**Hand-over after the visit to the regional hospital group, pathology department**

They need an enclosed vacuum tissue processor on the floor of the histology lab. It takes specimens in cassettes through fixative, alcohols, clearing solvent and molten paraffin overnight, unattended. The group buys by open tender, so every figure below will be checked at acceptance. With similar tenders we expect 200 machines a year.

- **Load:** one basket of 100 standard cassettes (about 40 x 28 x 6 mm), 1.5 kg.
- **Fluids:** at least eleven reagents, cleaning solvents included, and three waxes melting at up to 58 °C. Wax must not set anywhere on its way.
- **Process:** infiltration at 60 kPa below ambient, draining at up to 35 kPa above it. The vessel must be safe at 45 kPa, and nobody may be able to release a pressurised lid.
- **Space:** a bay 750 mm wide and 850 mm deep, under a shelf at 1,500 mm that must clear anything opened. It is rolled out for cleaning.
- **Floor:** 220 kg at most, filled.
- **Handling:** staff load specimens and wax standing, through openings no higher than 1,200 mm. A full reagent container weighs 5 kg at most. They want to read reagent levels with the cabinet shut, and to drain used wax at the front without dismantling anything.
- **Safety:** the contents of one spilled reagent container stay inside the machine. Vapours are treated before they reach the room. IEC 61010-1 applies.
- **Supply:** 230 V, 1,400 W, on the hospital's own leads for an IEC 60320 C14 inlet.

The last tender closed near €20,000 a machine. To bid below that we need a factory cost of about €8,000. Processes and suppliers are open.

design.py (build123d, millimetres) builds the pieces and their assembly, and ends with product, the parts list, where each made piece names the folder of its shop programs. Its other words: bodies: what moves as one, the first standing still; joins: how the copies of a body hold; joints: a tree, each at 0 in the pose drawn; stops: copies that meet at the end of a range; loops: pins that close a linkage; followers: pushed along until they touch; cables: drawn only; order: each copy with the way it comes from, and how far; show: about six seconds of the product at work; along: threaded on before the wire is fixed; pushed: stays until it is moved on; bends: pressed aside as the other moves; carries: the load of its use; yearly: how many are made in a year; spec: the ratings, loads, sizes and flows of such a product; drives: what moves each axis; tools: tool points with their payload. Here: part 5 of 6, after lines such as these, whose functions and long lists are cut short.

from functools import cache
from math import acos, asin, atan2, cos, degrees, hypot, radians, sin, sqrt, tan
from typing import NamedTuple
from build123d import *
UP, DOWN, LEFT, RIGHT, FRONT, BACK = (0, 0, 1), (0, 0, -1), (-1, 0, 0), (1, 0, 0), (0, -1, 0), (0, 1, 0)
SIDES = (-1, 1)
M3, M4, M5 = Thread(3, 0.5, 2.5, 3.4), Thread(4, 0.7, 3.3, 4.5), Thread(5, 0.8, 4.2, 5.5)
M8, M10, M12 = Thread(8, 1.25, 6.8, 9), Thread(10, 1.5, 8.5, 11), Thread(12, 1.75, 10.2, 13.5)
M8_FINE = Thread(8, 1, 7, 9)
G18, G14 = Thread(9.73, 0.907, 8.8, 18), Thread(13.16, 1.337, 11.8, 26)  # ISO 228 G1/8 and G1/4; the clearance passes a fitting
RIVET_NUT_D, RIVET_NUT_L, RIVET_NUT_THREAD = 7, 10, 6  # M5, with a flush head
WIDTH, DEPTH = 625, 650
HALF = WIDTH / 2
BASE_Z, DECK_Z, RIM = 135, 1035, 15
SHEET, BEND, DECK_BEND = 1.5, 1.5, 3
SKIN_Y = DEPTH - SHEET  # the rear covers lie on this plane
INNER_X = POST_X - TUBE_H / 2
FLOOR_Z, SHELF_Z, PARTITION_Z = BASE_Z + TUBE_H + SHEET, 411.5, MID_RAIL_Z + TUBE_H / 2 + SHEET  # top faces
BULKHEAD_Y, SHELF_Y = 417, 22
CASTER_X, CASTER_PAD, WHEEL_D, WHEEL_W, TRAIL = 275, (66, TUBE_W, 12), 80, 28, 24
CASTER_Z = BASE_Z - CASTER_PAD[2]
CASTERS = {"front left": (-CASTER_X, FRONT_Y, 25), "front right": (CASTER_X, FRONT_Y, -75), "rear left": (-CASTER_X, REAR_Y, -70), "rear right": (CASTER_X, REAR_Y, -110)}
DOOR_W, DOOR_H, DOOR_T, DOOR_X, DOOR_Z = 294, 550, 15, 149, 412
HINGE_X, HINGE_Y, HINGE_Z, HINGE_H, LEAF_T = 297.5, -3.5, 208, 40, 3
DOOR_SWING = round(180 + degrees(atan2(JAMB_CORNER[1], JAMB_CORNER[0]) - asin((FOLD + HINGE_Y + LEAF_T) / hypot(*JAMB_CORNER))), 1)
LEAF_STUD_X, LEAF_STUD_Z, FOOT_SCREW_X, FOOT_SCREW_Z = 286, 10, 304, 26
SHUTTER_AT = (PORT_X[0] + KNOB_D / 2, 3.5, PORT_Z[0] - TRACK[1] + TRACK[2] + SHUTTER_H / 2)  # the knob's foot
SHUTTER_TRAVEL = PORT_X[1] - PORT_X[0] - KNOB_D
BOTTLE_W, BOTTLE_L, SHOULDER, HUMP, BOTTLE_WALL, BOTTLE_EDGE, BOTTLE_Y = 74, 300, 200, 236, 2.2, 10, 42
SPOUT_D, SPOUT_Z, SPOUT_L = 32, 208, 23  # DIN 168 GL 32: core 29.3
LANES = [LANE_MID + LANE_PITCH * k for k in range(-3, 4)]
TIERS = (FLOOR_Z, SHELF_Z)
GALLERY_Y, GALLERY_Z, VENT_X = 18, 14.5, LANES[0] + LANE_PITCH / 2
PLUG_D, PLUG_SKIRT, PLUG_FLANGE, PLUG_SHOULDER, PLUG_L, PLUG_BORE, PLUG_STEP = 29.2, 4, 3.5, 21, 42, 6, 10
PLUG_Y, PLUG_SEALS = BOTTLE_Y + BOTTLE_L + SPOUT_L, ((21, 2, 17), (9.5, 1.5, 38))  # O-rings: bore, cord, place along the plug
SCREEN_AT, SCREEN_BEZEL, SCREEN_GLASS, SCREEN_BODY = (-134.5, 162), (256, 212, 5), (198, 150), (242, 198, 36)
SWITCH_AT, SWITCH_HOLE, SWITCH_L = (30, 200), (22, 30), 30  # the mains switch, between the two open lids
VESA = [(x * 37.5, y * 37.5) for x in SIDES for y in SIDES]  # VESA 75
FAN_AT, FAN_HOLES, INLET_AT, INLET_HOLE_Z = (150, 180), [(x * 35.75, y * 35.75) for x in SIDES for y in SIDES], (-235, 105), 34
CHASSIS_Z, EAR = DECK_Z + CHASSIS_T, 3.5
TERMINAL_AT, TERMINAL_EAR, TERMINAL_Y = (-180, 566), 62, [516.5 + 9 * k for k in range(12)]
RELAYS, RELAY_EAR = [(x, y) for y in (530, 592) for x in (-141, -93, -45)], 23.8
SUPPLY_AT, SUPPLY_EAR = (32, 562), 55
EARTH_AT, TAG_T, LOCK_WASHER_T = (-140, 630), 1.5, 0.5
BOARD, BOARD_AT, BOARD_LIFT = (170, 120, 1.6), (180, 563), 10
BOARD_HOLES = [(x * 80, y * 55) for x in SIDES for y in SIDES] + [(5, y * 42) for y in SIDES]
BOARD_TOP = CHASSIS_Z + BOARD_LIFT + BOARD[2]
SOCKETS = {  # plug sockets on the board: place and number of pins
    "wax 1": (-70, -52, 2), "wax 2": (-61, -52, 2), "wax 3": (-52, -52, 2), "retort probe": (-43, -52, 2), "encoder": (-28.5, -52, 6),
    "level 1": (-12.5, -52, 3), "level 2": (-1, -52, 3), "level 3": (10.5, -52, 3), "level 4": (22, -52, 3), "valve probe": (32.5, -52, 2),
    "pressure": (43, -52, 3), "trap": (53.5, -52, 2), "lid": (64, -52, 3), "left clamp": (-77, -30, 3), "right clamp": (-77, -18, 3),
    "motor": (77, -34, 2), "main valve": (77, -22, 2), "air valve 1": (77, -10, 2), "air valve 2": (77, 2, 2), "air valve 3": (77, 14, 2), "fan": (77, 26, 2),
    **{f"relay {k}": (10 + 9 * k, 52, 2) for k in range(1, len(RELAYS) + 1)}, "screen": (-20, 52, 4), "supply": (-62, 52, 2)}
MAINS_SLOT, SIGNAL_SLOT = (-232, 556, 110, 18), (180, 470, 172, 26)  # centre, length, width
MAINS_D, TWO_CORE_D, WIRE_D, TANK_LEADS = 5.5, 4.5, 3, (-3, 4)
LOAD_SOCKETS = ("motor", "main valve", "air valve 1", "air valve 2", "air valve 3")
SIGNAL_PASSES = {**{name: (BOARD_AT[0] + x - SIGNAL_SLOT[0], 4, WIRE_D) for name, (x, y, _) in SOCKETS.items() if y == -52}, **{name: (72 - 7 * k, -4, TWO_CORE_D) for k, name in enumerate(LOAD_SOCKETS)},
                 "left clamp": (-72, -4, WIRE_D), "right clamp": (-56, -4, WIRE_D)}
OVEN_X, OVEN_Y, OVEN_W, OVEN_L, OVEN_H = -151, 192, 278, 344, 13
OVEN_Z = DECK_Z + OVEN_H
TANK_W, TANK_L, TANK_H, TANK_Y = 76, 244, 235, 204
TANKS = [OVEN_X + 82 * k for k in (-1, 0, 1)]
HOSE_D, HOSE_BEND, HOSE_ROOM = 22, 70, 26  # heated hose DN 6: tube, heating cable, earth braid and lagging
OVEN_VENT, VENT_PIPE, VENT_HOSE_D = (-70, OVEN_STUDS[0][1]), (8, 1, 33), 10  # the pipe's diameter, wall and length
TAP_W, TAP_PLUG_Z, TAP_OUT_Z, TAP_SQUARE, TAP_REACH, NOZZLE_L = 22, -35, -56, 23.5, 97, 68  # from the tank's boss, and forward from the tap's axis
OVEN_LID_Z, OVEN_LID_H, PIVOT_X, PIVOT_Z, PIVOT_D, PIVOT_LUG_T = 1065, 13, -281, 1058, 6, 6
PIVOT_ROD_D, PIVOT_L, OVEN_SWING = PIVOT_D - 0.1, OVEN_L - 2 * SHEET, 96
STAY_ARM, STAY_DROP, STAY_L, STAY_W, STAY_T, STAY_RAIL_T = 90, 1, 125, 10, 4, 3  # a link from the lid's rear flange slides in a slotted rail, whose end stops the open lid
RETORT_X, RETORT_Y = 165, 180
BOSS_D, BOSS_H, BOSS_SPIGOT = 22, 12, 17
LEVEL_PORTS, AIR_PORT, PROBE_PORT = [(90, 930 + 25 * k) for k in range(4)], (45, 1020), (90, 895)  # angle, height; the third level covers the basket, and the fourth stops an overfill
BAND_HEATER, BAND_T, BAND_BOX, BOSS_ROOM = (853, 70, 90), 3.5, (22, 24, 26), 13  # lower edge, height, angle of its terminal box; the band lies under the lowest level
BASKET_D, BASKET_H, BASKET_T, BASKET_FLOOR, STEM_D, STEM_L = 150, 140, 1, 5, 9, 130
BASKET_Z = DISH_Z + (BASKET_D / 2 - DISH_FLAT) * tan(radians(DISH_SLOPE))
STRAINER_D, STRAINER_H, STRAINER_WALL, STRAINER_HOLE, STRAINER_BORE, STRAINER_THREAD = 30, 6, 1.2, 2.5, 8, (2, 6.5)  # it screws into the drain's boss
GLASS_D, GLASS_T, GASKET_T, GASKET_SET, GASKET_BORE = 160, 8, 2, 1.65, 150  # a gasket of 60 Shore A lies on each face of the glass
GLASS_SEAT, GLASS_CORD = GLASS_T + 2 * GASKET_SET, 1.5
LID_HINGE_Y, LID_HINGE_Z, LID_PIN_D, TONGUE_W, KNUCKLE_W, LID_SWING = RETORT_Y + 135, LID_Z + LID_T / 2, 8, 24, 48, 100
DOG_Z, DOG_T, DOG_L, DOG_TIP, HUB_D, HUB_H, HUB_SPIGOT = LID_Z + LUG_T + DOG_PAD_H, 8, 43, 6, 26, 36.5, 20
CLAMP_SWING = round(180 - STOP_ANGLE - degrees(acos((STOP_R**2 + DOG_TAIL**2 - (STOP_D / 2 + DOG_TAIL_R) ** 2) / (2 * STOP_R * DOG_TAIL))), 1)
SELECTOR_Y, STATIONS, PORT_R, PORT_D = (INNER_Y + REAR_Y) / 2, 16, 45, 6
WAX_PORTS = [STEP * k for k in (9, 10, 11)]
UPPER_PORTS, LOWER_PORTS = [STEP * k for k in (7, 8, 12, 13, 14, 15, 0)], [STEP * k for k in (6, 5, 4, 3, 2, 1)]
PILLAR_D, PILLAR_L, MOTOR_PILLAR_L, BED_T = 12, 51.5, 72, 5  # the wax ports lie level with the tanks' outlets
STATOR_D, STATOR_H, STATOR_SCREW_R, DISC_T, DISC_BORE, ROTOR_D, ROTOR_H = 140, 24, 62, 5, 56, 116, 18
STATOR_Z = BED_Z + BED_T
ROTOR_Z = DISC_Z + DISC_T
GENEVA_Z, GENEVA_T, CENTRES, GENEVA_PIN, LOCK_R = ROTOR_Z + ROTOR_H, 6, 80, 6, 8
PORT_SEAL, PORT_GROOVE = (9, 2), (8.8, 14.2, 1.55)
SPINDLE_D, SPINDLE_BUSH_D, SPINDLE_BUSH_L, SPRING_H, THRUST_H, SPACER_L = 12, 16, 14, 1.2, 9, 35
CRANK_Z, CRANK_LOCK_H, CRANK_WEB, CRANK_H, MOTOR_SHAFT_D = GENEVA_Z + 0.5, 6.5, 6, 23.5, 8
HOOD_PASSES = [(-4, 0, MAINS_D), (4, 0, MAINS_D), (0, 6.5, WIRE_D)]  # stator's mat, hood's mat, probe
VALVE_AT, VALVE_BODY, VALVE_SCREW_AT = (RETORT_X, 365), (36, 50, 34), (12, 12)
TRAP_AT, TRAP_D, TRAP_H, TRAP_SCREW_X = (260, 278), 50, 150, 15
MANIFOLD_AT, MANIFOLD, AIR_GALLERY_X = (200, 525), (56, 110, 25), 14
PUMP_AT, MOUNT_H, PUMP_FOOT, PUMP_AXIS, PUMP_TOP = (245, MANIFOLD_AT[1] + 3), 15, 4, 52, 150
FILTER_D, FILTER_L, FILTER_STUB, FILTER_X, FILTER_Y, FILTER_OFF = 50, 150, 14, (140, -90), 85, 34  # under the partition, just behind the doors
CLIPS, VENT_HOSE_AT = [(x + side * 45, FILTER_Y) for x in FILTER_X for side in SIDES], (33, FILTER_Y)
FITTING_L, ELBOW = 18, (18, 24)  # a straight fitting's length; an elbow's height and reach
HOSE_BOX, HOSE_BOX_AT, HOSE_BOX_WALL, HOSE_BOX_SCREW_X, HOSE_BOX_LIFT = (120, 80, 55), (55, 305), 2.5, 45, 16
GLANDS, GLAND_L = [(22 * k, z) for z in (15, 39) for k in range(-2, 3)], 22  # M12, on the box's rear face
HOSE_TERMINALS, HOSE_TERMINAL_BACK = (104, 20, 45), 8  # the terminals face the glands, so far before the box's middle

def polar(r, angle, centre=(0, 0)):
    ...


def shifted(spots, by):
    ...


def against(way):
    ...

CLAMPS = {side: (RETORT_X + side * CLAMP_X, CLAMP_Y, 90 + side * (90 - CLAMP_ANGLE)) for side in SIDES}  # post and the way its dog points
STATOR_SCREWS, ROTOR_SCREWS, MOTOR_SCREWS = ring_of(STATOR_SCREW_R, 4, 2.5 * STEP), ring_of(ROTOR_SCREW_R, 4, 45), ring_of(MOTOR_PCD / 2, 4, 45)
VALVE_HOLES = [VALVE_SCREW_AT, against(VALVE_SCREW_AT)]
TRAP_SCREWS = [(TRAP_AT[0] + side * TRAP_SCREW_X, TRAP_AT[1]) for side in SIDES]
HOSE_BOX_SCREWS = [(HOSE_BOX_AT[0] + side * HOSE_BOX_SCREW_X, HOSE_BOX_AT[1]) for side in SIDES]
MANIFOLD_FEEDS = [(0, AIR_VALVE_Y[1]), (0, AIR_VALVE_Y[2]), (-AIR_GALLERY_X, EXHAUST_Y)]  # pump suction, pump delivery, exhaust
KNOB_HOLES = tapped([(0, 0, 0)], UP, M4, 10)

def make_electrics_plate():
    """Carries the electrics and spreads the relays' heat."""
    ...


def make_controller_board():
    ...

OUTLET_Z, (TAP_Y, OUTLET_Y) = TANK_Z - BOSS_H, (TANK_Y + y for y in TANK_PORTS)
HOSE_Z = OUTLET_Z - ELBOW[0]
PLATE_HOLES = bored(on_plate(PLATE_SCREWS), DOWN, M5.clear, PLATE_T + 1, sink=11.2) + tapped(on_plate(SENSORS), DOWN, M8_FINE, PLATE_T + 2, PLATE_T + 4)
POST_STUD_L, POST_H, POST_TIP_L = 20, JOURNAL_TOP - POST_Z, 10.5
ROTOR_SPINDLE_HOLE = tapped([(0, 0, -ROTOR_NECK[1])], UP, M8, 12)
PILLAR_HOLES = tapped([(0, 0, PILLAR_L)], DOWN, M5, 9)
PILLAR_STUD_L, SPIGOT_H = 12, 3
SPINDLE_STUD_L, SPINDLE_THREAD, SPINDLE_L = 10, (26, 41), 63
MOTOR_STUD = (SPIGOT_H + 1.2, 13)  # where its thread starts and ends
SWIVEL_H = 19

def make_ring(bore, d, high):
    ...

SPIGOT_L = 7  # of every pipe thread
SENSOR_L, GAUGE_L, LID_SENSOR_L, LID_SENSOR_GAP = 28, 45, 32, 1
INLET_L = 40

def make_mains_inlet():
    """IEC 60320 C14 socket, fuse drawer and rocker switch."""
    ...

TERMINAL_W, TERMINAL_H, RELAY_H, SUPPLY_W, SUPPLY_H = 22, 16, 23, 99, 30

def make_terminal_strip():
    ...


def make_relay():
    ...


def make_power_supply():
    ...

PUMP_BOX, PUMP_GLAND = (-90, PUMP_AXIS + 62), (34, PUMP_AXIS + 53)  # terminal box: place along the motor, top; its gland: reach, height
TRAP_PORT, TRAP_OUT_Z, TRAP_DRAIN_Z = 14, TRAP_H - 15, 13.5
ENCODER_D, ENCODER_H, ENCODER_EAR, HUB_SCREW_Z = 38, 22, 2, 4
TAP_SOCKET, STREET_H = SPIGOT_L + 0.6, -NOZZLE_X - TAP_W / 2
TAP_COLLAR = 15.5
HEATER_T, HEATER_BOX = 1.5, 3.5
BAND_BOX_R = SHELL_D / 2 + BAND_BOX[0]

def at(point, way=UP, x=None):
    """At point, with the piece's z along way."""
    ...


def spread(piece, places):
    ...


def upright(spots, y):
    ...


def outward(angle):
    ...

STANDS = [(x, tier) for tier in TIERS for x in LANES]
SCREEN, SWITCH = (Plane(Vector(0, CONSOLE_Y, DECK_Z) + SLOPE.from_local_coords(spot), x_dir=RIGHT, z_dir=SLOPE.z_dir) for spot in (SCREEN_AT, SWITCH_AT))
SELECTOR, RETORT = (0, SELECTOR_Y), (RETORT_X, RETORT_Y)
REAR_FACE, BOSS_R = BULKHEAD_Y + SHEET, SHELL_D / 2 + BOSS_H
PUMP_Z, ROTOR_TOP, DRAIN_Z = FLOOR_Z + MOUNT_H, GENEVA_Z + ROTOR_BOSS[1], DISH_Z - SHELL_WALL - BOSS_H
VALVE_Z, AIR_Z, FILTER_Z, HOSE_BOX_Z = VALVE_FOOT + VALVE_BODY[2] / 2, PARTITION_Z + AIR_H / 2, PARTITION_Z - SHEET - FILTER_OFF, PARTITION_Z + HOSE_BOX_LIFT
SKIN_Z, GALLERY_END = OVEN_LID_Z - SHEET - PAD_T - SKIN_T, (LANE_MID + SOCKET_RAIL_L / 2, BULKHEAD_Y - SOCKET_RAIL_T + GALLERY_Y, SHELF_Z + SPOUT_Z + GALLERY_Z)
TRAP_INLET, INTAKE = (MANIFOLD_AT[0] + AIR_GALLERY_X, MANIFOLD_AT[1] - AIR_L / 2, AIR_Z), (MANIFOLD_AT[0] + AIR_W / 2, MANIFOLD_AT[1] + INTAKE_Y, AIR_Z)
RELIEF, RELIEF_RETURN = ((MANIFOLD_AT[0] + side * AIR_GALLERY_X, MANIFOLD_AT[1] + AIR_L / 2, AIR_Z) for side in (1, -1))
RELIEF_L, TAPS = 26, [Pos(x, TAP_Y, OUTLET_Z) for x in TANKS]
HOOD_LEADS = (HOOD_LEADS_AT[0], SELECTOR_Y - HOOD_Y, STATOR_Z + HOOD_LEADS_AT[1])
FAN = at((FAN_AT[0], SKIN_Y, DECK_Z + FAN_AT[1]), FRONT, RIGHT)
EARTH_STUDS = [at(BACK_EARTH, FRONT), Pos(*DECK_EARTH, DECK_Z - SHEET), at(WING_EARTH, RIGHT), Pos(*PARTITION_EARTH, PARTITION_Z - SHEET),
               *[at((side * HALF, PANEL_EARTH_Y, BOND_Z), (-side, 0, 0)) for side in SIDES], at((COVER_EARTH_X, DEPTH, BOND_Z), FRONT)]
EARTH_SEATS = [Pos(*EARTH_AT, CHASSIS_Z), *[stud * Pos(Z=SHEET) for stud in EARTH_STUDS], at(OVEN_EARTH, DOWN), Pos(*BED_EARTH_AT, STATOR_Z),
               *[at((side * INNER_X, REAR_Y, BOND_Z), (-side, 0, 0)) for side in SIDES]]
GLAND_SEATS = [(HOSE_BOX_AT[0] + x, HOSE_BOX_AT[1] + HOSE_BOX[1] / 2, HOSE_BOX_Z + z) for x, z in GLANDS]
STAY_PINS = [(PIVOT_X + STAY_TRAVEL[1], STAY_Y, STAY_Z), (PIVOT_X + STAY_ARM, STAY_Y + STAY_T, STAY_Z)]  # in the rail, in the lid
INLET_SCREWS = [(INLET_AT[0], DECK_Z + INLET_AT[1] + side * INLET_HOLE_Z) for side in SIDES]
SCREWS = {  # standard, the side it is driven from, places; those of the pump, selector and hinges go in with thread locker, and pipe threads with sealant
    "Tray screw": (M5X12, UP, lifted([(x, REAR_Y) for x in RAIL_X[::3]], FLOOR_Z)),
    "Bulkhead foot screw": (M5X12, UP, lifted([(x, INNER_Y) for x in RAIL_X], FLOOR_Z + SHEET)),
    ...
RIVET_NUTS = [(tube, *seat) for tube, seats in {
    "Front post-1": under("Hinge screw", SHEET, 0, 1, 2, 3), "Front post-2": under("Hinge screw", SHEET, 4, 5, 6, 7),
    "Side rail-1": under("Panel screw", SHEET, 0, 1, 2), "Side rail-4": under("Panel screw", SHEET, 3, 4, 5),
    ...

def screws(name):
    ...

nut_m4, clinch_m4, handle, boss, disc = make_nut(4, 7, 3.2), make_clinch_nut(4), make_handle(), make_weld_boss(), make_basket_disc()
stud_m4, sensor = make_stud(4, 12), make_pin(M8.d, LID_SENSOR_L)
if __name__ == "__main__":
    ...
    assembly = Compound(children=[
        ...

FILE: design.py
        at((INLET_AT[0], DEPTH, DECK_Z + INLET_AT[1]), BACK, LEFT) * make_mains_inlet(),  # Mains inlet-1
        *screws("Inlet screw"),  # Inlet screw
        *spread(nut_m4, [at(spot, FRONT) for spot in upright(INLET_SCREWS, SKIN_Y)]),  # Inlet nut
        Pos(0, 0, DECK_Z) * make_electrics_plate(),  # Electrics plate-1
        *screws("Electrics plate screw"),  # Electrics plate screw
        Pos(*TERMINAL_AT, CHASSIS_Z) * make_terminal_strip(),  # Terminal strip-1
        *spread(make_relay(), [Pos(x, y, CHASSIS_Z) * Rot(Z=90) for x, y in RELAYS]),  # Relay
        Pos(*SUPPLY_AT, CHASSIS_Z) * make_power_supply(),  # Power supply-1
        *screws("Electrics screw"),  # Electrics screw
        *spread(stud_m4, EARTH_STUDS),  # Earth stud
        *spread(make_ring(4.3, 12, TAG_T), EARTH_SEATS),  # Earth tag

        *spread(make_ring(4.3, 8, LOCK_WASHER_T), [seat * Pos(Z=TAG_T) for seat in EARTH_SEATS]),  # Earth lock washer
        *spread(nut_m4, [seat * Pos(Z=TAG_T + LOCK_WASHER_T) for seat in EARTH_SEATS[1:-3]]),  # Earth nut
        *screws("Earth screw"),  # Earth screw
        *screws("Left earth screw"),  # Left earth screw
        *screws("Right earth screw"),  # Right earth screw
        Pos(*BOARD_AT, CHASSIS_Z + BOARD_LIFT) * make_controller_board(),  # Controller board-1
        *spread(make_ring(3.2, 6, BOARD_LIFT), [Pos(x, y, CHASSIS_Z) for x, y in shifted(BOARD_HOLES, BOARD_AT)]),  # Board spacer
        *screws("Board screw"),  # Board screw
    ])


# ---------------------------------------------------------------- the product
def made(material, finish, *names, **more):
    return {name: {"folder": name.lower().replace(" ", "_"), "material": material, "finish": finish, **more} for name in names}


def bought(what, *names, **more):
    return {name: {"bought": what, **more} for name in names}


def male(thread, start, end):
    return {"male": True, "d": thread[0], "pitch": thread[1], "from": list(start), "to": list(end)}


def female(thread, start, end):
    return {**male(thread, start, end), "male": False}


def along_z(kind, thread, spots, start, end):
    return [kind(thread, (x, y, start), (x, y, end)) for x, y in spots]


def threads_of(holes):
    return [female(hole.thread, hole.at, Vector(hole.at) + Vector(hole.way) * hole.thread_depth) for hole in holes if hole.thread]


def copies(name, last, first=1):
    return [f"{name}-{k}" for k in range(first, last + 1)]


def ones(*names):
    return [f"{name}-1" for name in names]


def all_screws(name):
    return copies(name, len(SCREWS[name][2]))


def put(names, way=None, travel=0, **more):
    return {"put": [names] if isinstance(names, str) else list(names), **({"from": list(way), "travel": travel} if way else {}), **more}


def drive_in(name, names=None):
    return put(names or all_screws(name), SCREWS[name][1], 25)


def group(name, *steps):
    return {"group": name, "steps": list(steps)}


def joined(how, first, others):
    return [[first, other, how] for other in others]


def paired(how, firsts, seconds):
    return [[a, b, how] for a, b in zip(firsts, seconds)]


def hinge(name, moves, point, axis, limits=None, on="cabinet", **more):
    return {"name": name, "type": "hinge", "on": on, "moves": moves, "at": list(point), "axis": list(axis), **({"range": list(limits)} if limits else {}), **more}


def slide(name, point, axis, travel, **more):
    return {"name": name, "type": "slide", "on": "cabinet", "moves": name, "at": list(point), "axis": list(axis), "range": [0, travel], **more}


def stop(joint, value, first, second):
    return {"joint": joint, "at": value, "between": [first, second]}


def run(kind, *corners, body="cabinet"):
    """A cable or hose along straight legs, with each corner rounded; a kind's third size is the radius that it is laid to."""
    (d, finish, *radius), points = kind, [Vector(corner) for corner in corners]
    legs = [b - a for a, b in zip(points, points[1:])]
    ways = [leg.normalized() for leg in legs]
    through = [(points[0], ways[0])]
    for k, corner in enumerate(points[1:-1]):
        room = min(legs[k].length * (0.9 if k == 0 else 0.47), legs[k + 1].length * (0.9 if k == len(legs) - 2 else 0.47))
        turn = tan(radians(ways[k].get_angle(ways[k + 1]) / 2))
        back = radius[0] * turn if radius else min(max(5 * d * turn, 2 * d), room)
        through += [(corner - ways[k] * back, ways[k]), (corner + ways[k + 1] * back, ways[k + 1])]
    through.append((points[-1], ways[-1]))
    return {"d": d, "finish": finish, "through": [[body, [round(v, 2) for v in point], [round(v, 3) for v in way]] for point, way in through]}


STEEL, TUBE, STAINLESS, ACID_PROOF, BRONZE = "steel DC01", "mild steel S235", "stainless steel 304", "stainless steel 316", "phosphor bronze"
WHITE, BRIGHT, AXIS = "#f1f1ee paint", "stainless steel", [(0, 0)]
G18_MALE, G14_MALE = (along_z(male, thread, AXIS, 0, -SPIGOT_L) for thread in (G18, G14))
HARD_STAINLESS = {"finish": BRIGHT, "material": "stainless steel 420"}  # hardened clinch parts, made for 304 sheet
FITTING, BRASS, GROMMET = {"finish": "nickel", "material": ACID_PROOF}, {"finish": "nickel", "material": "brass CW617N"}, {"finish": "black rubber", "material": "rubber FKM"}
PIECES = {
    **made(TUBE, WHITE, "Front post", "Rear post", "Side rail", "Ledge", "Base rail", "Cross rail", "Bearer", "Caster pad", "Shutter track", "Drip runner"),
    **made(STEEL, WHITE, "Side panel", "Deck", "Rear cover", "Front plate", "Shutter", "Left door", "Right door", "Console", "Console back", "Screen yoke", "Coaming"),
    **made(STAINLESS, BRIGHT, "Floor tray", "Shelf", "Lane guide", "Bulkhead", "Partition", "Waste tray", "Oven top", "Tank floor", "Tank wall", "Oven lid", "Pivot lug", "Pivot rod",
           "Hinge block", "Clamp stop", "Clamp hub", "Clamp dog", "Clamp lever", "Handle", "Selector bed", "Motor plate", "Shelf rib", "Tap guard", "Floor sill", "Drip tray", "Pump shield", "Bulkhead angle", "Lid skin", "Vent pipe", "Stay rail", "Stay link"),
    **made("stainless spring steel 301", BRIGHT, "Bottle catch", flexible=True),
    **made(STAINLESS, BRIGHT, "Clamp post", threads=along_z(male, M12, AXIS, -3, -POST_STUD_L) + along_z(male, M8, AXIS, POST_H + 2, POST_H + POST_TIP_L)),
    **made("stainless steel 420", BRIGHT, "Hinge pin"),
    **made(STAINLESS, BRIGHT, "Pillar", threads=along_z(male, M5, AXIS, -1.2, -PILLAR_STUD_L) + threads_of(PILLAR_HOLES)),
    **made(STAINLESS, BRIGHT, "Motor pillar", threads=along_z(male, M5, AXIS, *against(MOTOR_STUD)) + along_z(male, M5, AXIS, *(MOTOR_PILLAR_L + z for z in MOTOR_STUD))),
    **made(ACID_PROOF, BRIGHT, "Retort flange", "Retort shell", "Retort floor", "Strainer", "Basket wall", "Basket disc", "Lid ring", "Glass retainer", "Lid lug", "Lid tongue", "Selector stator"),
    **made(ACID_PROOF, BRIGHT, "Retort plate", threads=threads_of(PLATE_HOLES)),
    **made(ACID_PROOF, BRIGHT, "Weld boss", threads=along_z(female, G14, AXIS, BOSS_H, -SHEET)),
    **made(ACID_PROOF, BRIGHT, "Strainer cup", threads=along_z(male, G14, AXIS, *against(STRAINER_THREAD))),
    **made(ACID_PROOF, BRIGHT, "Basket stem", threads=along_z(male, M4, AXIS, STEM_L + 1.2, STEM_L + 9)),
    **made(ACID_PROOF, BRIGHT, "Selector rotor", threads=threads_of(ROTOR_SPINDLE_HOLE)),
    **made(ACID_PROOF, BRIGHT, "Spindle", threads=along_z(male, M8, AXIS, 2, SPINDLE_STUD_L) + along_z(male, M10, AXIS, *against(SPINDLE_THREAD))),
    **made("steel C45", "nickel", "Geneva wheel"),
    **made(BRONZE, "bronze", "Clamp bush", "Spindle bush", "Geneva crank", "Dog pad"),
    **made("aluminium 6063-T6", "aluminium", "Glazing strip"),
    **made("aluminium 6061-T6", "aluminium", "Air manifold"),
    **made("aluminium 5052-H32", "aluminium", "Liner floor", "Liner front", "Liner back", "Oven hatch", "Electrics plate", "Selector hood"),
    **made("ABS", "#f1f1ee plastic", "Fascia", "Fascia block", "Left door bezel", "Right door bezel"),
    **made("acetal (POM)", "white plastic", "Knob", "Basket knob", threads=threads_of(KNOB_HOLES)),
    **made("acetal (POM)", "white plastic", "Socket rail"),
    **made("phenolic laminate", "#6b4426 plastic", "Valve stand"),
    **made("PTFE", "white plastic", "Seal disc"),
    **made("HDPE", "#dcddd2 plastic", "Bottle"),
    **made("HDPE", "#dcddd2 plastic", "Bottle plug"),
    **bought("screw cap DIN 45", "Bottle cap", finish="#e6e6df plastic", material="PP", grams=12), **bought("screw cap DIN 45", "Cap liner", finish="white plastic", material="foam", grams=1),
    **bought("open-top screw cap GL 32", "Plug nut", finish="#e6e6df plastic", material="PP", grams=7), **bought("flat gasket for GL 32, 1.5 thick", "Plug gasket", **GROMMET, grams=0.6),
    **made("rubber FKM", "#3f8f5a rubber", "Glass gasket"),
    **made("foam", "dark grey rubber", "Lid pad", "Floor insulation", "Wall insulation", "Right insulation", "Front insulation", "Rear insulation", "Retort jacket", "Jacket floor",
           "Top lagging", "Front lagging", "Rear lagging", "Left lagging", "Right lagging", "Hatch pad", "Valve lagging"),  # self-adhesive melamine foam
    **bought("self-adhesive V lip seal strip 6 x 4, 60 Shore A", "Lid gasket", finish="black rubber", material="rubber FKM", grams=22),
    **bought("push-on sealing cap 24 mm", "Plug cap", finish="black rubber", material="rubber FKM", grams=10),
    **bought("self-adhesive lip strip 6 x 3, 60 Shore A", "Shelf sill", finish="black rubber", material="rubber FKM", grams=9, flexible=True),
    **made("FR4", "green plastic", "Controller board"),
    **{name: {"bought": code, "finish": BRIGHT} for name, (code, _, _) in SCREWS.items()},
    **bought("CLINCH M4", "Shelf nut", "Bulkhead nut", "Clip nut", **HARD_STAINLESS), **bought("CLINCH M4", "Deck nut", "Console nut"), **bought("CLINCH M5", "Retort nut"),
    **bought("STUD M4x12", "Glazing stud", "Hatch stud", "Liner stud"), **bought("STUD M4x12", "Earth stud", **HARD_STAINLESS), **bought("STUD M4x25", "Oven stud", **HARD_STAINLESS), **bought("STUD M5x20", "Panel stud"),
    **bought("blind rivet nut M5, knurled, flush head", "Rivet nut", finish="zinc steel", grams=1.6, set=True, threads=along_z(female, M5, AXIS, RIVET_NUT_THREAD - RIVET_NUT_L, -RIVET_NUT_L)),
    **bought("ISO4032 M4", "Glazing nut", "Hinge nut", "Oven nut", "Hatch nut", "Liner nut", "Inlet nut", "Earth nut"), **bought("ISO4032 M12", "Post nut", finish=BRIGHT),
    **bought("ISO7040 M5", "Pillar nut", "Pump nut"), **bought("ISO10511 M4", "Fan nut"),
    **bought("hardened shoulder screw 5 x 4, M4 x 4, nickel plated", "Stay screw", finish="nickel", material="alloy steel 42CrMo4", grams=2.5, threads=along_z(male, M4, AXIS, 0, -STAY_T)),
    **bought("shim ring DIN 988 12 x 18 x 0.5", "Post shim", finish=BRIGHT, material=STAINLESS, grams=0.6),
    **bought("GLAND M12", "Cable gland", finish="grey plastic"), **bought("self-adhesive cable clip for 5.5 mm cable", "Cable clip", finish="white plastic", material="PA6", grams=1),
    **bought("ISO4035 M10", "Spindle nut"), **bought("ISO4035 M8x1", "Sensor nut"), **bought("DIN1587 M8", "Dome nut", finish="chrome"), **bought("large washer ISO 7093 8.4 x 24 x 2", "Clamp washer", finish=BRIGHT, material=STAINLESS, grams=6),
    **bought("ISO4026 M8x8 with PTFE thread sealant", "Rotor plug", finish=BRIGHT, material=ACID_PROOF),  # every reagent wets it
    **bought("ISO4026 M5x6", "Crank screw"), **bought("ISO4026 M3x4", "Hub screw"), **bought("ISO2338 4x10", "Disc dowel", "Bed dowel"), **bought("ISO2338 6x12", "Geneva pin"), **bought("DIN6799 6", "Hinge clip"),
    **{name: {"bought": f"ORING {bore}x{cord}", "material": "rubber FKM"} for name, (bore, cord, *_) in
       {"Vent seal": PLUG_SEALS[0], "Liquid seal": PLUG_SEALS[1], "Port seal": PORT_SEAL, "Glass centring ring": (GLASS_D, GLASS_CORD)}.items()},
    **bought("hollow O-ring 167.5 x 5, bore 3, 60 Shore A", "Lid seal", finish="black rubber", material="rubber FKM", grams=13),
    **bought("swivel castor 80 mm, M12 stem, 80 kg, at the front with pedal brake", "Caster top", finish="zinc steel", grams=160, threads=along_z(male, M12, AXIS, 0, 16)),
    **bought("swivel castor 80 mm, M12 stem, 80 kg, at the front with pedal brake", "Caster fork", finish="zinc steel", grams=290),
    **bought("swivel castor 80 mm, M12 stem, 80 kg, at the front with pedal brake", "Braked fork", finish="zinc steel", grams=350),
    **bought("swivel castor 80 mm, M12 stem, 80 kg, at the front with pedal brake", "Caster wheel", finish="#66666a plastic", grams=150),
    **bought("cranked cabinet hinge 40 mm", "Hinge leaf", finish="#55554c paint", material=STAINLESS, grams=26,
             threads=along_z(male, M4, [(LEAF_STUD_X - HINGE_X, side * LEAF_STUD_Z) for side in SIDES], HINGE_Y, HINGE_Y - 7)),
    **bought("cranked cabinet hinge 40 mm", "Hinge foot", finish="#55554c paint", material=STAINLESS, grams=20),
    **bought("magnetic catch 12 mm, M5, 20 N", "Door catch", finish="zinc steel", grams=14, threads=along_z(male, M5, AXIS, 0, -10)),
    **bought("toughened glass pane 253.5 x 488 x 4", "Left door pane", finish="clear", material="glass", grams=1234),
    **bought("toughened glass pane 194.5 x 488 x 4", "Right door pane", finish="clear", material="glass", grams=947),
    **bought("toughened sight glass 160 x 8", "Sight glass", finish="#6fbf95 clear", material="glass", grams=400),
    **bought("tube fitting G1/8", "Socket fitting", "Manifold fitting", "Selector fitting", "Wax fitting", **FITTING, grams=17, threads=G18_MALE),
    **bought("tube fitting G1/4", "Valve fitting", **FITTING, grams=28, threads=G14_MALE),
    **bought("banjo elbow G1/8", "Vent elbow", "Manifold elbow", **FITTING, grams=34, threads=G18_MALE), **bought("banjo elbow G1/4", "Elbow", **FITTING, grams=42, threads=G14_MALE),
    **bought("blanking plug G1/8", "Gallery plug", **FITTING, grams=4, threads=along_z(male, G18, AXIS, 0, -8)),
    **bought("rotary union G1/8", "Swivel stem", **FITTING, grams=12, threads=G18_MALE), **bought("rotary union G1/8", "Swivel elbow", **FITTING, grams=48),
    **bought("relief valve G1/8, 45 kPa, with hose outlet", "Relief valve", finish="brass", grams=30, threads=G18_MALE),
    **bought("pressure transducer G1/8, -100 to 100 kPa, 5 V", "Pressure sensor", finish=BRIGHT, grams=60, threads=G18_MALE),
    **bought("optical level sensor G1/4, 5 V", "Level sensor", finish=BRIGHT, grams=35, threads=G14_MALE),
    **bought("NTC temperature probe G1/4", "Retort probe", finish=BRIGHT, grams=35, threads=G14_MALE),
    **bought("inductive proximity sensor M8, 3 mm range, 24 V, PNP", "Lid sensor", "Clamp sensor", finish="nickel", grams=12, threads=along_z(male, M8_FINE, AXIS, 0, LID_SENSOR_L)),
    **bought("activated carbon cartridge 50 x 150", "Carbon filter", finish="dark grey plastic", grams=220),
    **bought("spring steel tool clip 50 mm", "Filter clip", finish="zinc steel", material="spring steel", grams=14, flexible=True),
    **bought("diaphragm air pump with enclosed 230 V 60 W motor, IP54, and thermal protector, PTFE faced", "Pump case", finish="#8d939a paint", grams=3200),
    **bought("diaphragm air pump with enclosed 230 V 60 W motor, IP54, and thermal protector, PTFE faced", "Pump crank", finish="steel", grams=270),
    **bought("anti-vibration mount 15 x 15, M5", "Pump mount", finish="black rubber", grams=9, threads=along_z(male, M5, AXIS, MOUNT_H, MOUNT_H + 12) + along_z(female, M5, AXIS, 0, 6)),
    **bought("3/2 solenoid air valve 24 V 4 W", "Air valve", finish="black plastic", grams=130), **bought("2/2 solenoid air valve 24 V 4 W, normally open", "Vent valve", finish="black plastic", grams=130),
    **bought("2/2 solenoid valve G1/4, 24 V 10 W, FKM", "Main valve", **FITTING, grams=380, threads=along_z(female, M5, VALVE_HOLES, 0, 8)
             + [female(G14, (0, side * VALVE_BODY[1] / 2, VALVE_BODY[2] / 2), (0, side * (VALVE_BODY[1] / 2 - 10), VALVE_BODY[2] / 2)) for side in SIDES]),
    **bought("2/2 solenoid valve G1/4, 24 V 10 W, FKM", "Main valve coil", finish="black plastic", grams=170),
    **bought("vapour trap 200 ml with bottom drain and overfill switch", "Vapour trap", finish="#e4e6e0 plastic", material="PP", grams=120, threads=along_z(female, M5, shifted(TRAP_SCREWS, against(TRAP_AT)), 0, 8)),
    **bought("geared DC motor 24 V 15 W, 20 rpm, 3 N m", "Gearmotor", finish="zinc steel", grams=600, threads=along_z(female, M4, MOTOR_SCREWS, 0, 8)),
    **bought("geared DC motor 24 V 15 W, 20 rpm, 3 N m", "Motor shaft", finish="steel", grams=25),
    **bought("hollow-shaft absolute encoder, 4 bit, 5 V", "Encoder", finish="black plastic", grams=55), **bought("hollow-shaft absolute encoder, 4 bit, 5 V", "Encoder hub", finish="aluminium", grams=8, threads=[female(M3, (3, 0, HUB_SCREW_Z), (7.3, 0, HUB_SCREW_Z))]),
    **bought("hexagon spacer M3 x 35", "Encoder spacer", finish="brass", grams=6, threads=along_z(male, M3, AXIS, 0, -6) + along_z(female, M3, AXIS, SPACER_L, SPACER_L - 8)),
    **bought("disc spring DIN 2093 20 x 10.2 x 1.1", "Disc spring", finish="blackened steel", material="spring steel", grams=2),
    **bought("thrust ball bearing 51100", "Thrust washer", finish="steel", grams=8), **bought("thrust ball bearing 51100", "Thrust race", finish="steel", grams=12),
    **bought("angle drain cock G1/4, PTFE seats", "Wax tap", **BRASS, grams=125, threads=along_z(male, G14, AXIS, 0, SPIGOT_L) + [female(G14, (-TAP_W / 2, 0, TAP_OUT_Z), (TAP_SOCKET - TAP_W / 2, 0, TAP_OUT_Z))]),
    **bought("angle drain cock G1/4, PTFE seats", "Tap plug", **BRASS, grams=28, threads=[female(M4, (0, -TAP_SQUARE, 0), (0, -TAP_COLLAR, 0))]),
    **bought("extension lever for a lagged cock, 6 mm square", "Tap lever", finish="red plastic", material="PA6-GF30", grams=13),
    **bought("street elbow G1/4", "Tap elbow", **BRASS, grams=68, threads=G14_MALE + [female(G14, (TAP_W / 2, 0, STREET_H), (TAP_W / 2 - TAP_SOCKET, 0, STREET_H))]),
    **bought("long hose nozzle G1/4 for 10 mm hose", "Tap nozzle", **BRASS, grams=55, threads=G14_MALE),
    **bought("self-adhesive heating mat 230 V 200 W with NTC and thermal cut-out", "Tank heater", finish="#b5482a plastic", grams=85),
    **bought("self-adhesive heating mat 230 V 60 W with NTC and thermal cut-out", "Selector heater", finish="#b5482a plastic", grams=23),
    **bought("self-adhesive heating mat 122 x 144, 230 V 60 W with 70 C thermostat and thermal cut-out", "Hood heater", finish="#b5482a plastic", grams=40),
    **bought("self-adhesive heating mat 230 x 220, 230 V 60 W with 70 C thermostat and thermal cut-out", "Oven heater", finish="#b5482a plastic", grams=115),
    **bought("self-adhesive ring heating mat 150, 230 V 60 W with thermal cut-out", "Floor heater", finish="#b5482a plastic", grams=38),
    **bought("self-adhesive heating mat 510 x 100, 230 V 120 W with 65 C thermostat and thermal cut-out", "Wall heater", finish="#b5482a plastic", grams=115),
    **bought("PTC heating plate in an earthed aluminium case, 230 V 20 W, self-limiting at 75 C, with thermal cut-out", "Valve heater", finish="aluminium", grams=40),
    **bought("junction box 120 x 80 x 55, IP65, 230 V, with terminals for six self-regulating heated hoses of 10 W and three heaters", "Hose heating box", finish="grey plastic", grams=190,
             threads=along_z(female, M5, shifted(HOSE_BOX_SCREWS, against(HOSE_BOX_AT)), 0, 8) + [female((12, 1.5), (x, HOSE_BOX[1] / 2, z), (x, HOSE_BOX[1] / 2 - HOSE_BOX_WALL, z)) for x, z in GLANDS]),
    **bought("clamp-on mica band heater 168 x 70, 230 V 180 W with 75 C thermostat and thermal cut-out", "Band heater", finish="zinc steel", grams=500),
    **bought("blind grommet 20 mm", "Oven grommet", **GROMMET, grams=3), **bought("blind grommet 20 mm, pierced once", "Pump grommet", "Heater grommet", "Earth grommet", **GROMMET, grams=3),
    **bought("blind grommet 20 mm, pierced three times", "Hood grommet", **GROMMET, grams=3),
    **bought("grommet 20 mm for 10 mm hose", "Vent grommet", **GROMMET, grams=3),
    **bought("cable entry grommet 110 x 18", "Mains grommet", **GROMMET, grams=17), **bought("cable entry grommet 172 x 26", "Signal grommet", **GROMMET, grams=38),
    **bought("touch panel 9.7 inch, 24 V 12 W, RS-485", "Touch panel", finish="#1c1c20 plastic", grams=900, threads=along_z(female, M4, VESA, -SCREEN_BODY[2], 8 - SCREEN_BODY[2])),
    **bought("touch panel 9.7 inch, 24 V 12 W, RS-485", "Touch glass", finish="#6a6c7e plastic", grams=110),
    **bought("fan 80 mm with 24 V 2 W motor", "Fan frame", finish="black plastic", grams=60), **bought("fan 80 mm with 24 V 2 W motor", "Fan wheel", finish="black plastic", grams=25),
    **bought("mains inlet IEC C14 with switch and two 10 A fuses", "Mains inlet", finish="black plastic", grams=45),
    **bought("two-pole rocker switch 250 V 16 A for a 22 x 30 opening", "Mains switch", finish="black plastic", grams=18),
    **bought("terminal strip, 12 ways, 16 A", "Terminal strip", finish="#d9d4c0 plastic", grams=70),
    **bought("solid-state relay 230 V 10 A, 24 V input", "Relay", finish="black plastic", grams=100),
    **bought("power supply 230 V to 24 V 75 W", "Power supply", finish="aluminium", grams=300),
    **bought("earth ring terminal M4", "Earth tag", finish="brass", grams=1), **bought("toothed lock washer DIN 6798 M4", "Earth lock washer", finish="zinc steel", grams=0.2),
    **bought("spacer 6 x 3.2 x 10", "Board spacer", finish="brass", grams=2), **bought("spacer 10 x 5.3 x 16", "Box spacer", finish=BRIGHT, material=STAINLESS, grams=7),
}

LEFT_RIGHT, SHOWN_BOTTLE, CONDENSATE_BOTTLE = ("left", "right"), 13, 7
BOTTLE_PARTS = ("Bottle", "Bottle cap", "Cap liner", "Bottle plug", "Plug gasket", "Plug nut", "Plug cap", "Vent seal", "Liquid seal")
CASTER_FORKS = copies("Braked fork", 2) + copies("Caster fork", 2)


def set_of(k, name, count):
    """The copies in set k, where each door, tank or side has count of them."""
    return copies(name, count * (k + 1), count * k + 1)


def door_parts(side):
    """The sheet, bezel and pane that differ from door to door."""
    return ones(*(f"{side.capitalize()} door{part}" for part in ("", " bezel", " pane")))


BODIES = {
    "cabinet": ["Base rail-1"],
    **{f"{side} door": door_parts(side) + [copy for name, count in (("Handle", 1), ("Glazing strip", 2), ("Hinge leaf", 2), ("Door handle screw", 2), ("Glazing stud", 4), ("Glazing nut", 4), ("Hinge nut", 4))
                        for copy in set_of(k, name, count)] for k, side in enumerate(LEFT_RIGHT)},
    "shutter": ones("Shutter", "Knob", "Shutter screw"),
    "oven lid": ones("Oven lid", "Lid pad", "Lid skin", "Lid gasket", "Pivot rod", "Front pivot screw", "Rear pivot screw") + ["Handle-3"] + all_screws("Oven handle screw"),
    "oven stay": ["Stay link-1"] + copies("Stay screw", 2),
    "retort lid": ones("Lid ring", "Sight glass", "Glass centring ring", "Glass retainer", "Lid tongue") + copies("Glass gasket", 2) + copies("Lid lug", 2) + all_screws("Retainer screw"),
    **{f"{side} clamp": [f"Clamp {name}-{k}" for name in ("hub", "bush", "dog", "lever")] + [f"Dog pad-{k}"] for k, side in enumerate(LEFT_RIGHT, 1)},
    "basket": ones("Basket wall", "Basket stem", "Basket knob") + copies("Basket disc", 2),
    "bottle": [f"{name}-{SHOWN_BOTTLE}" for name in BOTTLE_PARTS],
    "selector rotor": ones("Selector rotor", "Seal disc", "Port seal", "Rotor plug", "Spindle", "Thrust race", "Encoder hub", "Hub screw", "Geneva wheel", "Swivel stem") + copies("Disc dowel", 4) + copies("Spindle nut", 2) + all_screws("Geneva screw"),
    "selector crank": ones("Geneva crank", "Geneva pin", "Crank screw", "Motor shaft"),
    "pump crank": ["Pump crank-1"], "fan wheel": ["Fan wheel-1"],
    **{f"wax tap {k}": [f"Tap {name}-{k}" for name in ("plug", "lever", "screw")] for k in (1, 2, 3)},
    **{f"{name} {part}": [piece] for k, (name, fork) in enumerate(zip(CASTERS, CASTER_FORKS), 1) for part, piece in (("fork", fork), ("wheel", f"Caster wheel-{k}"))},
}

LAGGING = {f"{name} lagging-1": way for name, way in (("Left", LEFT), ("Right", RIGHT), ("Front", FRONT), ("Rear", BACK), ("Top", UP))}
JOINS = [
    # Frame: MIG welds
    *[join for k in (0, 1) for post in (f"Front post-{k + 1}", f"Rear post-{k + 1}") for join in joined("weld", post, set_of(k, "Side rail", 3) + [f"Ledge-{k + 1}"])],
    *[join for k in (1, 2) for join in joined("weld", f"Front post-{k}", ["Base rail-1", "Cross rail-2", "Cross rail-5"]) + joined("weld", f"Rear post-{k}", ["Base rail-2", "Cross rail-4", "Cross rail-6"])],
    *[[f"Side rail-{k + level}", rail, "weld"] for k in (1, 4) for level, rail in ((0, "Bearer-1"), (0, "Cross rail-1"), (1, "Cross rail-3"), (2, "Bearer-2"))],
    *paired("weld", copies("Caster pad", 4), ["Base rail-1"] * 2 + ["Base rail-2"] * 2),
    *[join for runner in copies("Drip runner", 2) for join in joined("weld", runner, ["Bearer-1", "Cross rail-1", "Base rail-2"])],
    *[[f"Rivet nut-{k}", tube, "stake"] for k, (tube, _, _) in enumerate(RIVET_NUTS, 1)],  # upset by a pulling tool, after coating
    # Sheet work: TIG stitches, clinch parts, bonded glass and trim
    *joined("weld", "Floor tray-1", copies("Lane guide", 7) + ones("Bulkhead", "Floor sill", "Pump shield")), *joined("weld", "Shelf-1", copies("Lane guide", 14, 8) + ["Shelf rib-1"]), ["Shelf sill-1", "Shelf-1", "glue"],
    ["Tap guard-1", "Partition-1", "weld"], *joined("weld", "Front plate-1", copies("Shutter track", 2)),
    *joined("weld", "Deck-1", copies("Coaming", 2)), [*copies("Coaming", 2), "weld"],
    *joined("glue", "Deck-1", ones("Retort plate", "Oven top")),  # bedded in solvent-proof sealant against spills
    *joined("press", "Shelf-1", copies("Shelf nut", 3)), *joined("press", "Bulkhead-1", copies("Bulkhead nut", 4)), *joined("press", "Partition-1", copies("Clip nut", 4)), *joined("press", "Console-1", copies("Console nut", 5)),
    *joined("press", "Deck-1", copies("Deck nut", 4) + copies("Retort nut", 2) + copies("Panel stud", 6) + copies("Liner stud", 4)), *joined("press", "Oven top-1", copies("Oven stud", 4)),
    *paired("press", copies("Earth stud", 7), ones("Console back", "Deck", "Console", "Partition") + copies("Side panel", 2) + ["Rear cover-1"]), *joined("press", "Liner back-1", copies("Hatch stud", 4)),
    *joined("glue", "Rear post-1", copies("Cable clip", 2)),
    *[join for k, (door, *glued) in enumerate(map(door_parts, LEFT_RIGHT)) for join in joined("press", door, set_of(k, "Glazing stud", 4)) + joined("glue", door, glued)],
    *joined("glue", "Fascia-1", copies("Fascia block", 4)), ["Touch glass-1", "Touch panel-1", "glue"], ["Mains switch-1", "Console-1", "press"],
    # Trays, bottles and filters
    ["Waste tray-1", "Partition-1", "rests"], *joined("rests", "Drip tray-1", copies("Drip runner", 2)),
    *[[f"Bottle-{k}", "Floor tray-1" if k <= 7 else "Shelf-1", "rests"] for k in range(1, 15) if k != SHOWN_BOTTLE],
    *[[f"Plug nut-{k}", f"Bottle catch-{k}", "snap"] for k in range(1, 15) if k != SHOWN_BOTTLE],
    *paired("press", copies("Plug cap", 14), copies("Bottle", 14)),
    *paired("clamp", copies("Filter clip", 4), ["Carbon filter-1"] * 2 + ["Carbon filter-2"] * 2),
    # Retort, lid, basket and tanks: TIG welds
    *joined("weld", "Retort flange-1", ones("Retort plate", "Retort shell")), *joined("weld", "Retort shell-1", ["Retort floor-1"] + copies("Weld boss", 6)),
    ["Retort floor-1", "Weld boss-7", "weld"], *joined("weld", "Retort plate-1", ["Hinge block-1"] + copies("Clamp stop", 2)), ["Strainer-1", "Strainer cup-1", "weld"], ["Band heater-1", "Retort shell-1", "clamp"],
    ["Lid seal-1", "Retort flange-1", "press"], ["Glass centring ring-1", "Lid ring-1", "press"],  # O-rings, held by their own stretch and squeeze
    *joined("weld", "Lid ring-1", copies("Lid lug", 2) + ["Lid tongue-1"]), *joined("weld", "Basket disc-1", ones("Basket wall", "Basket stem")),
    *[join for k in (1, 2) for join in joined("weld", f"Clamp hub-{k}", [f"Clamp dog-{k}", f"Clamp lever-{k}"]) + [[f"Clamp bush-{k}", f"Clamp hub-{k}", "press"], [f"Dog pad-{k}", f"Clamp dog-{k}", "press"]]],
    *[join for k in (0, 1, 2) for join in joined("weld", f"Tank floor-{k + 1}", set_of(k, "Tank wall", 2) + copies("Weld boss", 9 + 2 * k, 8 + 2 * k)) + [[*set_of(k, "Tank wall", 2), "weld"]]],
    *joined("weld", "Oven top-1", copies("Tank wall", 6) + copies("Pivot lug", 2) + ones("Vent pipe", "Stay rail")), *joined("weld", "Liner front-1", ones("Liner floor", "Liner back")), ["Liner back-1", "Liner floor-1", "weld"],
    *paired("glue", copies("Tank heater", 3), copies("Tank floor", 3)), *joined("glue", "Lid pad-1", ones("Oven lid", "Lid skin")), *joined("glue", "Lid skin-1", ones("Oven lid", "Lid gasket")),
    ["Floor heater-1", "Retort floor-1", "glue"], ["Wall heater-1", "Retort shell-1", "glue"], *paired("glue", copies("Hatch pad", 2), copies("Oven hatch", 2)), *joined("glue", "Retort jacket-1", ones("Band heater", "Jacket floor")), ["Oven heater-1", "Floor insulation-1", "glue"],
    *paired("glue", ones("Floor insulation", "Rear insulation", "Front insulation", "Wall insulation", "Right insulation"), ones("Liner floor", "Liner back", "Liner front", "Liner front", "Liner back")),
    # Selector
    *joined("press", "Selector stator-1", ["Spindle bush-1"] + copies("Bed dowel", 2)), *joined("press", "Selector rotor-1", copies("Disc dowel", 4)), ["Geneva pin-1", "Geneva crank-1", "press"],
    ["Selector heater-1", "Selector stator-1", "glue"], *joined("glue", "Main valve-1", copies("Valve lagging", 2)), *joined("glue", "Selector hood-1", ["Hood heater-1", *LAGGING]), ["Hood grommet-1", "Selector hood-1", "press"],
]

CLAMPS_OPEN = {"left clamp": CLAMP_SWING, "right clamp": CLAMP_SWING}
JOINTS = [
    *[hinge(f"{name} door", f"{name} door", (side * HINGE_X, HINGE_Y, DOOR_Z), (0, 0, side), (0, DOOR_SWING)) for name, side in zip(LEFT_RIGHT, SIDES)],
    *[hinge(f"{name} clamp", f"{name} clamp", (*CLAMPS[side][:2], DOG_Z), (0, 0, side), (0, CLAMP_SWING)) for name, side in zip(LEFT_RIGHT, SIDES)],
    hinge("retort lid", "retort lid", (RETORT_X, LID_HINGE_Y, LID_HINGE_Z), LEFT, (0, LID_SWING), after=CLAMPS_OPEN),
    hinge("oven lid", "oven lid", (PIVOT_X, OVEN_Y, PIVOT_Z), FRONT, (0, OVEN_SWING)),
    hinge("oven stay", "oven stay", STAY_PINS[1], BACK, on="oven lid"),
    slide("shutter", SHUTTER_AT, RIGHT, SHUTTER_TRAVEL),
    slide("basket", (*RETORT, BASKET_Z), UP, 240, comes_out=True, holds_by="hand", after={**CLAMPS_OPEN, "retort lid": LID_SWING}),
    slide("bottle", (STANDS[SHOWN_BOTTLE - 1][0], BOTTLE_Y, SHELF_Z), FRONT, 420, comes_out=True, after={"right door": 110}),
    hinge("selector drive", "selector crank", (-CENTRES, SELECTOR_Y, CRANK_Z), UP),
    hinge("selector", "selector rotor", (*SELECTOR, ROTOR_Z), DOWN),
    hinge("pump", "pump crank", (*PUMP_AT, PUMP_Z + PUMP_AXIS), RIGHT),
    hinge("fan", "fan wheel", FAN.position, FRONT),
    *[hinge(f"wax tap {k}", f"wax tap {k}", (x, TAP_Y, OUTLET_Z + TAP_PLUG_Z), BACK, (0, 90), holds_by=[f"Tap plug-{k}", f"Wax tap-{k}"]) for k, x in enumerate(TANKS, 1)],
    *[hinge(f"{name} swivel", f"{name} fork", (x, y, CASTER_Z), UP) for name, (x, y, _) in CASTERS.items()],
    *[hinge(f"{name} wheel", f"{name} wheel", (*polar(TRAIL, angle, (x, y)), WHEEL_D / 2), outward(angle + 90), on=f"{name} fork") for name, (x, y, angle) in CASTERS.items()],
]
STOPS_AT = [
    *[entry for k, side in enumerate(LEFT_RIGHT, 1) for entry in (stop(f"{side} door", 0, door_parts(side)[0], f"Door catch-{k}"), stop(f"{side} door", DOOR_SWING, f"Hinge leaf-{2 * k}", f"Side panel-{k}"))],
    *[stop(f"{side} clamp", angle, f"Clamp dog-{k}", f"Clamp stop-{k}") for k, side in enumerate(LEFT_RIGHT, 1) for angle in (0, CLAMP_SWING)],
    stop("retort lid", 0, "Lid ring-1", "Lid seal-1"), stop("retort lid", LID_SWING, "Lid tongue-1", "Hinge block-1"),
    stop("oven lid", 0, "Lid gasket-1", "Oven top-1"), stop("oven lid", OVEN_SWING, "Stay screw-1", "Stay rail-1"),
    *[stop("shutter", place, "Knob-1", "Front plate-1") for place in (0, SHUTTER_TRAVEL)],
    stop("basket", 0, "Basket wall-1", "Retort floor-1"), stop("bottle", 0, f"Plug nut-{SHOWN_BOTTLE}", "Socket rail-2"),
    *[stop(f"wax tap {k}", angle, f"Tap plug-{k}", f"Wax tap-{k}") for k in (1, 2, 3) for angle in (0, 90)],
]

# Hoses: retort - main valve - selector - 13 bottles and 3 wax tanks; retort - trap - manifold - pump; exhaust - condensate bottle - vent galleries - carbon filter 1; oven - carbon filter 2
#   The five hoses that carry wax, and the one from the retort to the trap, are bought heated hoses. Each air valve joins one port of the pump to the retort or to the exhaust. The relief valve blows into the exhaust.
#   The vent valve joins the trap's floor to the exhaust when its current is off, so the pressure left after each drain blows the trap empty into the condensate bottle.
LIQUID, HEATED, AIR, VENT, FUME = (8, "white plastic"), (HOSE_D, "#b5482a rubber", HOSE_BEND), (6, "#5b9bd5 plastic"), (8, "#5b9bd5 plastic"), (VENT_HOSE_D, "#5b9bd5 plastic")
SOCKET_TIP, PORT_TIP, (ELBOW_H, ELBOW_REACH) = BULKHEAD_Y + FITTING_L, STATOR_Z - FITTING_L, ELBOW
LOWER_Z, UPPER_Z = (tier + SPOUT_Z for tier in TIERS)
EXHAUST, VALVE_TIP = shifted(MANIFOLD_FEEDS, MANIFOLD_AT)[2], VALVE_BODY[1] / 2 + FITTING_L
AIR_ELBOW, TRAP_TIP, SWIVEL_Z = polar(BOSS_R + ELBOW_H, AIR_PORT[0], RETORT), TRAP_AT[1] + TRAP_D / 2 + TRAP_PORT, ROTOR_TOP + SWIVEL_H
FILTER_INLETS = [(x + FILTER_L / 2 + FILTER_STUB, FILTER_Y, FILTER_Z) for x in FILTER_X]
WAX_CORNERS = [(x, SELECTOR_Y + x * tan(radians(a)), HOSE_Z) for x, a in zip(TANKS, WAX_PORTS)]  # each wax hose has one bend, onto its port's axis


def on_stator(r, angle, rise=0):
    return (*polar(r, angle, SELECTOR), STATOR_Z + STATOR_H / 2 + rise)

HOSES = [
    *[run(LIQUID, (*polar(PORT_R, a, SELECTOR), PORT_TIP), (*polar(PORT_R, a, SELECTOR), drop), (x, behind, z), (x, SOCKET_TIP, z))
      for ports, drop, behind, z in ((LOWER_PORTS, 570, 525, LOWER_Z), (UPPER_PORTS, 672, 478, UPPER_Z)) for a, x in zip(ports, LANES)],
    *[run(LIQUID, (x, PLUG_Y + PLUG_STEP, tier + SPOUT_Z), (x, PLUG_Y - 65, tier + SPOUT_Z), (x, BOTTLE_Y + 110, tier + 8), body="bottle" if k == SHOWN_BOTTLE else "cabinet")
      for k, (x, tier) in enumerate(STANDS, 1) if k != CONDENSATE_BOTTLE],  # dip tubes
    *[run(HEATED, (corner[0], OUTLET_Y + ELBOW_REACH, HOSE_Z), corner, on_stator(STATOR_D / 2 + FITTING_L, a)) for corner, a in zip(WAX_CORNERS, WAX_PORTS)],
    run(HEATED, (RETORT_X, RETORT_Y + ELBOW_REACH, DRAIN_Z - ELBOW_H), (VALVE_AT[0], VALVE_AT[1] - VALVE_TIP, VALVE_Z)),
    run(HEATED, (VALVE_AT[0], VALVE_AT[1] + VALVE_TIP, VALVE_Z), (VALVE_AT[0], 430, VALVE_Z), (VALVE_AT[0], SELECTOR_Y, SWIVEL_Z), (ELBOW_REACH, SELECTOR_Y, SWIVEL_Z)),
    run(HEATED, (*AIR_ELBOW, AIR_PORT[1] - ELBOW_REACH), (*AIR_ELBOW, 975), (*TRAP_AT, 905), (*TRAP_AT, PARTITION_Z + TRAP_H + TRAP_PORT)),
    run(AIR, (TRAP_AT[0], TRAP_TIP, PARTITION_Z + TRAP_OUT_Z), (TRAP_AT[0], 360, PARTITION_Z + TRAP_OUT_Z), (INTAKE[0] + ELBOW_H, 440, AIR_Z), (INTAKE[0] + ELBOW_H, INTAKE[1] - ELBOW_REACH, AIR_Z)),
    run(AIR, (TRAP_AT[0], TRAP_TIP, PARTITION_Z + TRAP_DRAIN_Z), (TRAP_AT[0], 345, PARTITION_Z + TRAP_DRAIN_Z), (TRAP_INLET[0], 410, AIR_Z), (TRAP_INLET[0], TRAP_INLET[1] - FITTING_L, AIR_Z)),
    run(AIR, (RELIEF[0], RELIEF[1] + RELIEF_L, AIR_Z), (RELIEF[0], 634, AIR_Z), (RELIEF[0], 634, 790), *[(RELIEF_RETURN[0], RELIEF_RETURN[1] + ELBOW_H, z) for z in (790, AIR_Z + ELBOW_REACH)]),
    *[run(AIR, (x, y, PARTITION_Z - FITTING_L), (x, y, 560), (PUMP_AT[0], y, 450), (PUMP_AT[0], y, PUMP_Z + PUMP_TOP)) for x, y in shifted(MANIFOLD_FEEDS[:2], MANIFOLD_AT)],
    run(AIR, (*EXHAUST, PARTITION_Z - FITTING_L), (*EXHAUST, 470), (LANES[-1], EXHAUST[1], LOWER_Z), (LANES[-1], SOCKET_TIP, LOWER_Z)),
    run(VENT, *[(VENT_X, BULKHEAD_Y + ELBOW_H, z + GALLERY_Z + way * ELBOW_REACH) for z, way in ((LOWER_Z, 1), (UPPER_Z, -1))]),
    run(VENT, *[(GALLERY_END[0] + ELBOW_H, y, z) for y, z in ((GALLERY_END[1] - ELBOW_REACH, GALLERY_END[2]), (330, GALLERY_END[2]), (200, FILTER_Z), (FILTER_Y, FILTER_Z))], FILTER_INLETS[0]),
    run(FUME, (*OVEN_VENT, OVEN_Z - VENT_PIPE[2]), (*OVEN_VENT, 950), (VENT_HOSE_AT[0], OVEN_VENT[1], 870), (*VENT_HOSE_AT, 780), (*VENT_HOSE_AT, FILTER_Z), FILTER_INLETS[1]),
]

# Supply rails
#   230 V, 6.1 A: inlet (switch, two 10 A fuses) - two-pole switch on the console's front, which the earth core passes uncut - terminal strip - power supply, junction box and six relays; each cable is drawn to one way of the strip, where its cores part, and the strip's bridges are left off
#     relays 1, 2, 3 - a tank's mat each, 0.9 A, on that tank's probe; relay 4 - the retort's band, wall mat and floor mat, 1.6 A; relay 5 - the stator's mat, 0.3 A; relay 6 - pump, 0.5 A (1.5 A starting)
#     junction box, always on, 0.8 A - six self-regulating hoses, the main valve's heating plate and the mats of the hood and the oven's floor, which have their own thermostats
#     earth - studs on the deck, the console, its back, the oven, the partition, both side panels and the rear cover; screws on the frame, the electrics plate and the selector's bed;
#       pump, retort, main valve and heated hoses through their three-core leads
#   24 V, 3.1 A: power supply - board socket "supply", fused; a MOSFET each - gearmotor, 0.6 A, main valve, 0.4 A,
#     the vent valve and two air valves, 0.17 A each, six relay inputs and the buzzer; straight through - fan, 0.1 A, and touch panel, 0.5 A (RS-485 in the same cable)
#     The sensors of the lid and of both clamps lie in series; unless all three are made, the pump's relay and the vent valve get no current, so the retort stands vented.
#     A watchdog resets the controller and the port expander together, which drops every relay and valve.
#     The gearmotor is ramped up, and a shunt cuts it off at its rated 0.6 A; it is not started while the stator's probe reads under 60 C.
#   5 V, 0.2 A: regulator on the board - controller, port expander, clock, encoder, four level sensors, pressure transducer; five NTC probes and the trap's switch go to its inputs
#   The Geneva lock holds the selector, so there is no brake. Stopping is done on the screen; either mains switch cuts all drives and heaters.
MAINS, WIRE, EARTH, TWO_CORE, SIGNAL = (MAINS_D, "black plastic"), (WIRE_D, "#8a5a2b plastic"), (WIRE_D, "#9bbb2f plastic"), (TWO_CORE_D, "black plastic"), (WIRE_D, "grey plastic")
TERMINAL_TOP, RELAY_TOP, HEATER_LEAD_Y = CHASSIS_Z + TERMINAL_H, CHASSIS_Z + RELAY_H, TANK_Y + TANK_L / 2 + HEATER_T + HEATER_BOX
LOW_GLANDS = GLAND_SEATS[0][2]


def socket(name, rise=0):
    return BOARD_AT[0] + SOCKETS[name][0], BOARD_AT[1] + SOCKETS[name][1], BOARD_TOP + rise


def to_load(way, level, *corners, kind=MAINS):
    """From a way of the terminal strip down through the deck to that level."""
    x, y, z = TERMINAL_AT[0] - 5.5, TERMINAL_Y[way], TERMINAL_TOP + 25
    return run(kind, (x, y, TERMINAL_TOP), (x, y, z), (MAINS_SLOT[0], y, z), (MAINS_SLOT[0], y, level), *corners)


def to_device(name, level, *corners):
    """From a socket of the board over its edge and down through the deck to that level."""
    (x, y), = shifted([SIGNAL_PASSES[name][:2]], SIGNAL_SLOT)
    kind, rise = (TWO_CORE, 38 + 5 * LOAD_SOCKETS.index(name)) if name in LOAD_SOCKETS else (SIGNAL, 36 if "clamp" in name else 28)
    return run(kind, socket(name), socket(name, rise), (x, y, BOARD_TOP + rise), (x, y, level), *corners)


def arch(kind, start, end, z):
    return run(kind, start, (*start[:2], z), (*end[:2], z), end)


def from_box(k, y, *corners):
    """From the junction box's terminals through that gland straight back to y."""
    x, _, z = GLAND_SEATS[k]
    return run(MAINS, (x, HOSE_BOX_AT[1] - HOSE_TERMINAL_BACK, z), (x, y, z), *corners)


def up_to_hose(x, y, z):
    """From the lower glands' level to the underside of a heated hose."""
    return (x, y, LOW_GLANDS), (x, y, z - HOSE_D / 2)


def from_band(z, *corners):
    """From the right side of the band's terminal box to a mat."""
    return run(TWO_CORE, *[(RETORT_X + BAND_BOX[1] / 2 + off, BAND_LEAD_Y, z) for off in (0, 45)], *corners)


def into_hood(k, y):
    """A point in line with that pass of the hood's grommet."""
    return HOOD_LEADS[0] + HOOD_PASSES[k][0], y, HOOD_LEADS[2] + HOOD_PASSES[k][1]


SCREEN_PLUG = [tuple(SCREEN.from_local_coords((95, 0, -SCREEN_BODY[2] - off))) for off in (40, 0)]
SWITCH_LEADS = [[tuple(SWITCH.from_local_coords((0, side * 7, -SWITCH_L - off))) for off in (0, 40)] for side in SIDES]  # from the inlet, to the terminal strip
FAN_LEAD = [socket("fan"), socket("fan", DECK_Z + FAN_AT[1] - BOARD_TOP), *[(FAN_AT[0] + off, SKIN_Y - 12, DECK_Z + FAN_AT[1]) for off in (70, 40)]]
ENCODER_MID, PUMP_BOX_AT = STATOR_Z - SPACER_L - ENCODER_H / 2, (PUMP_AT[0] + PUMP_BOX[0], PUMP_AT[1] + PUMP_GLAND[0], PUMP_Z + PUMP_GLAND[1])
RELAY_INS, RELAY_OUTS = ([(x + side * 14, y - 21, RELAY_TOP) for x, y in RELAYS] for side in (1, -1))
PARTITION_TAG, BED_TAG, POST_TAG, PANEL_TAG = PARTITION_Z + TAG_T, STATOR_Z + TAG_T, INNER_X - TAG_T, HALF - SHEET - TAG_T
BAND_LEAD_Y = RETORT_Y + BAND_BOX_R - 4
LEADS = [
    run((6, "black plastic"), (INLET_AT[0], DEPTH - INLET_L, DECK_Z + INLET_AT[1]), (INLET_AT[0], 560, DECK_Z + INLET_AT[1]), *SWITCH_LEADS[0][::-1]),
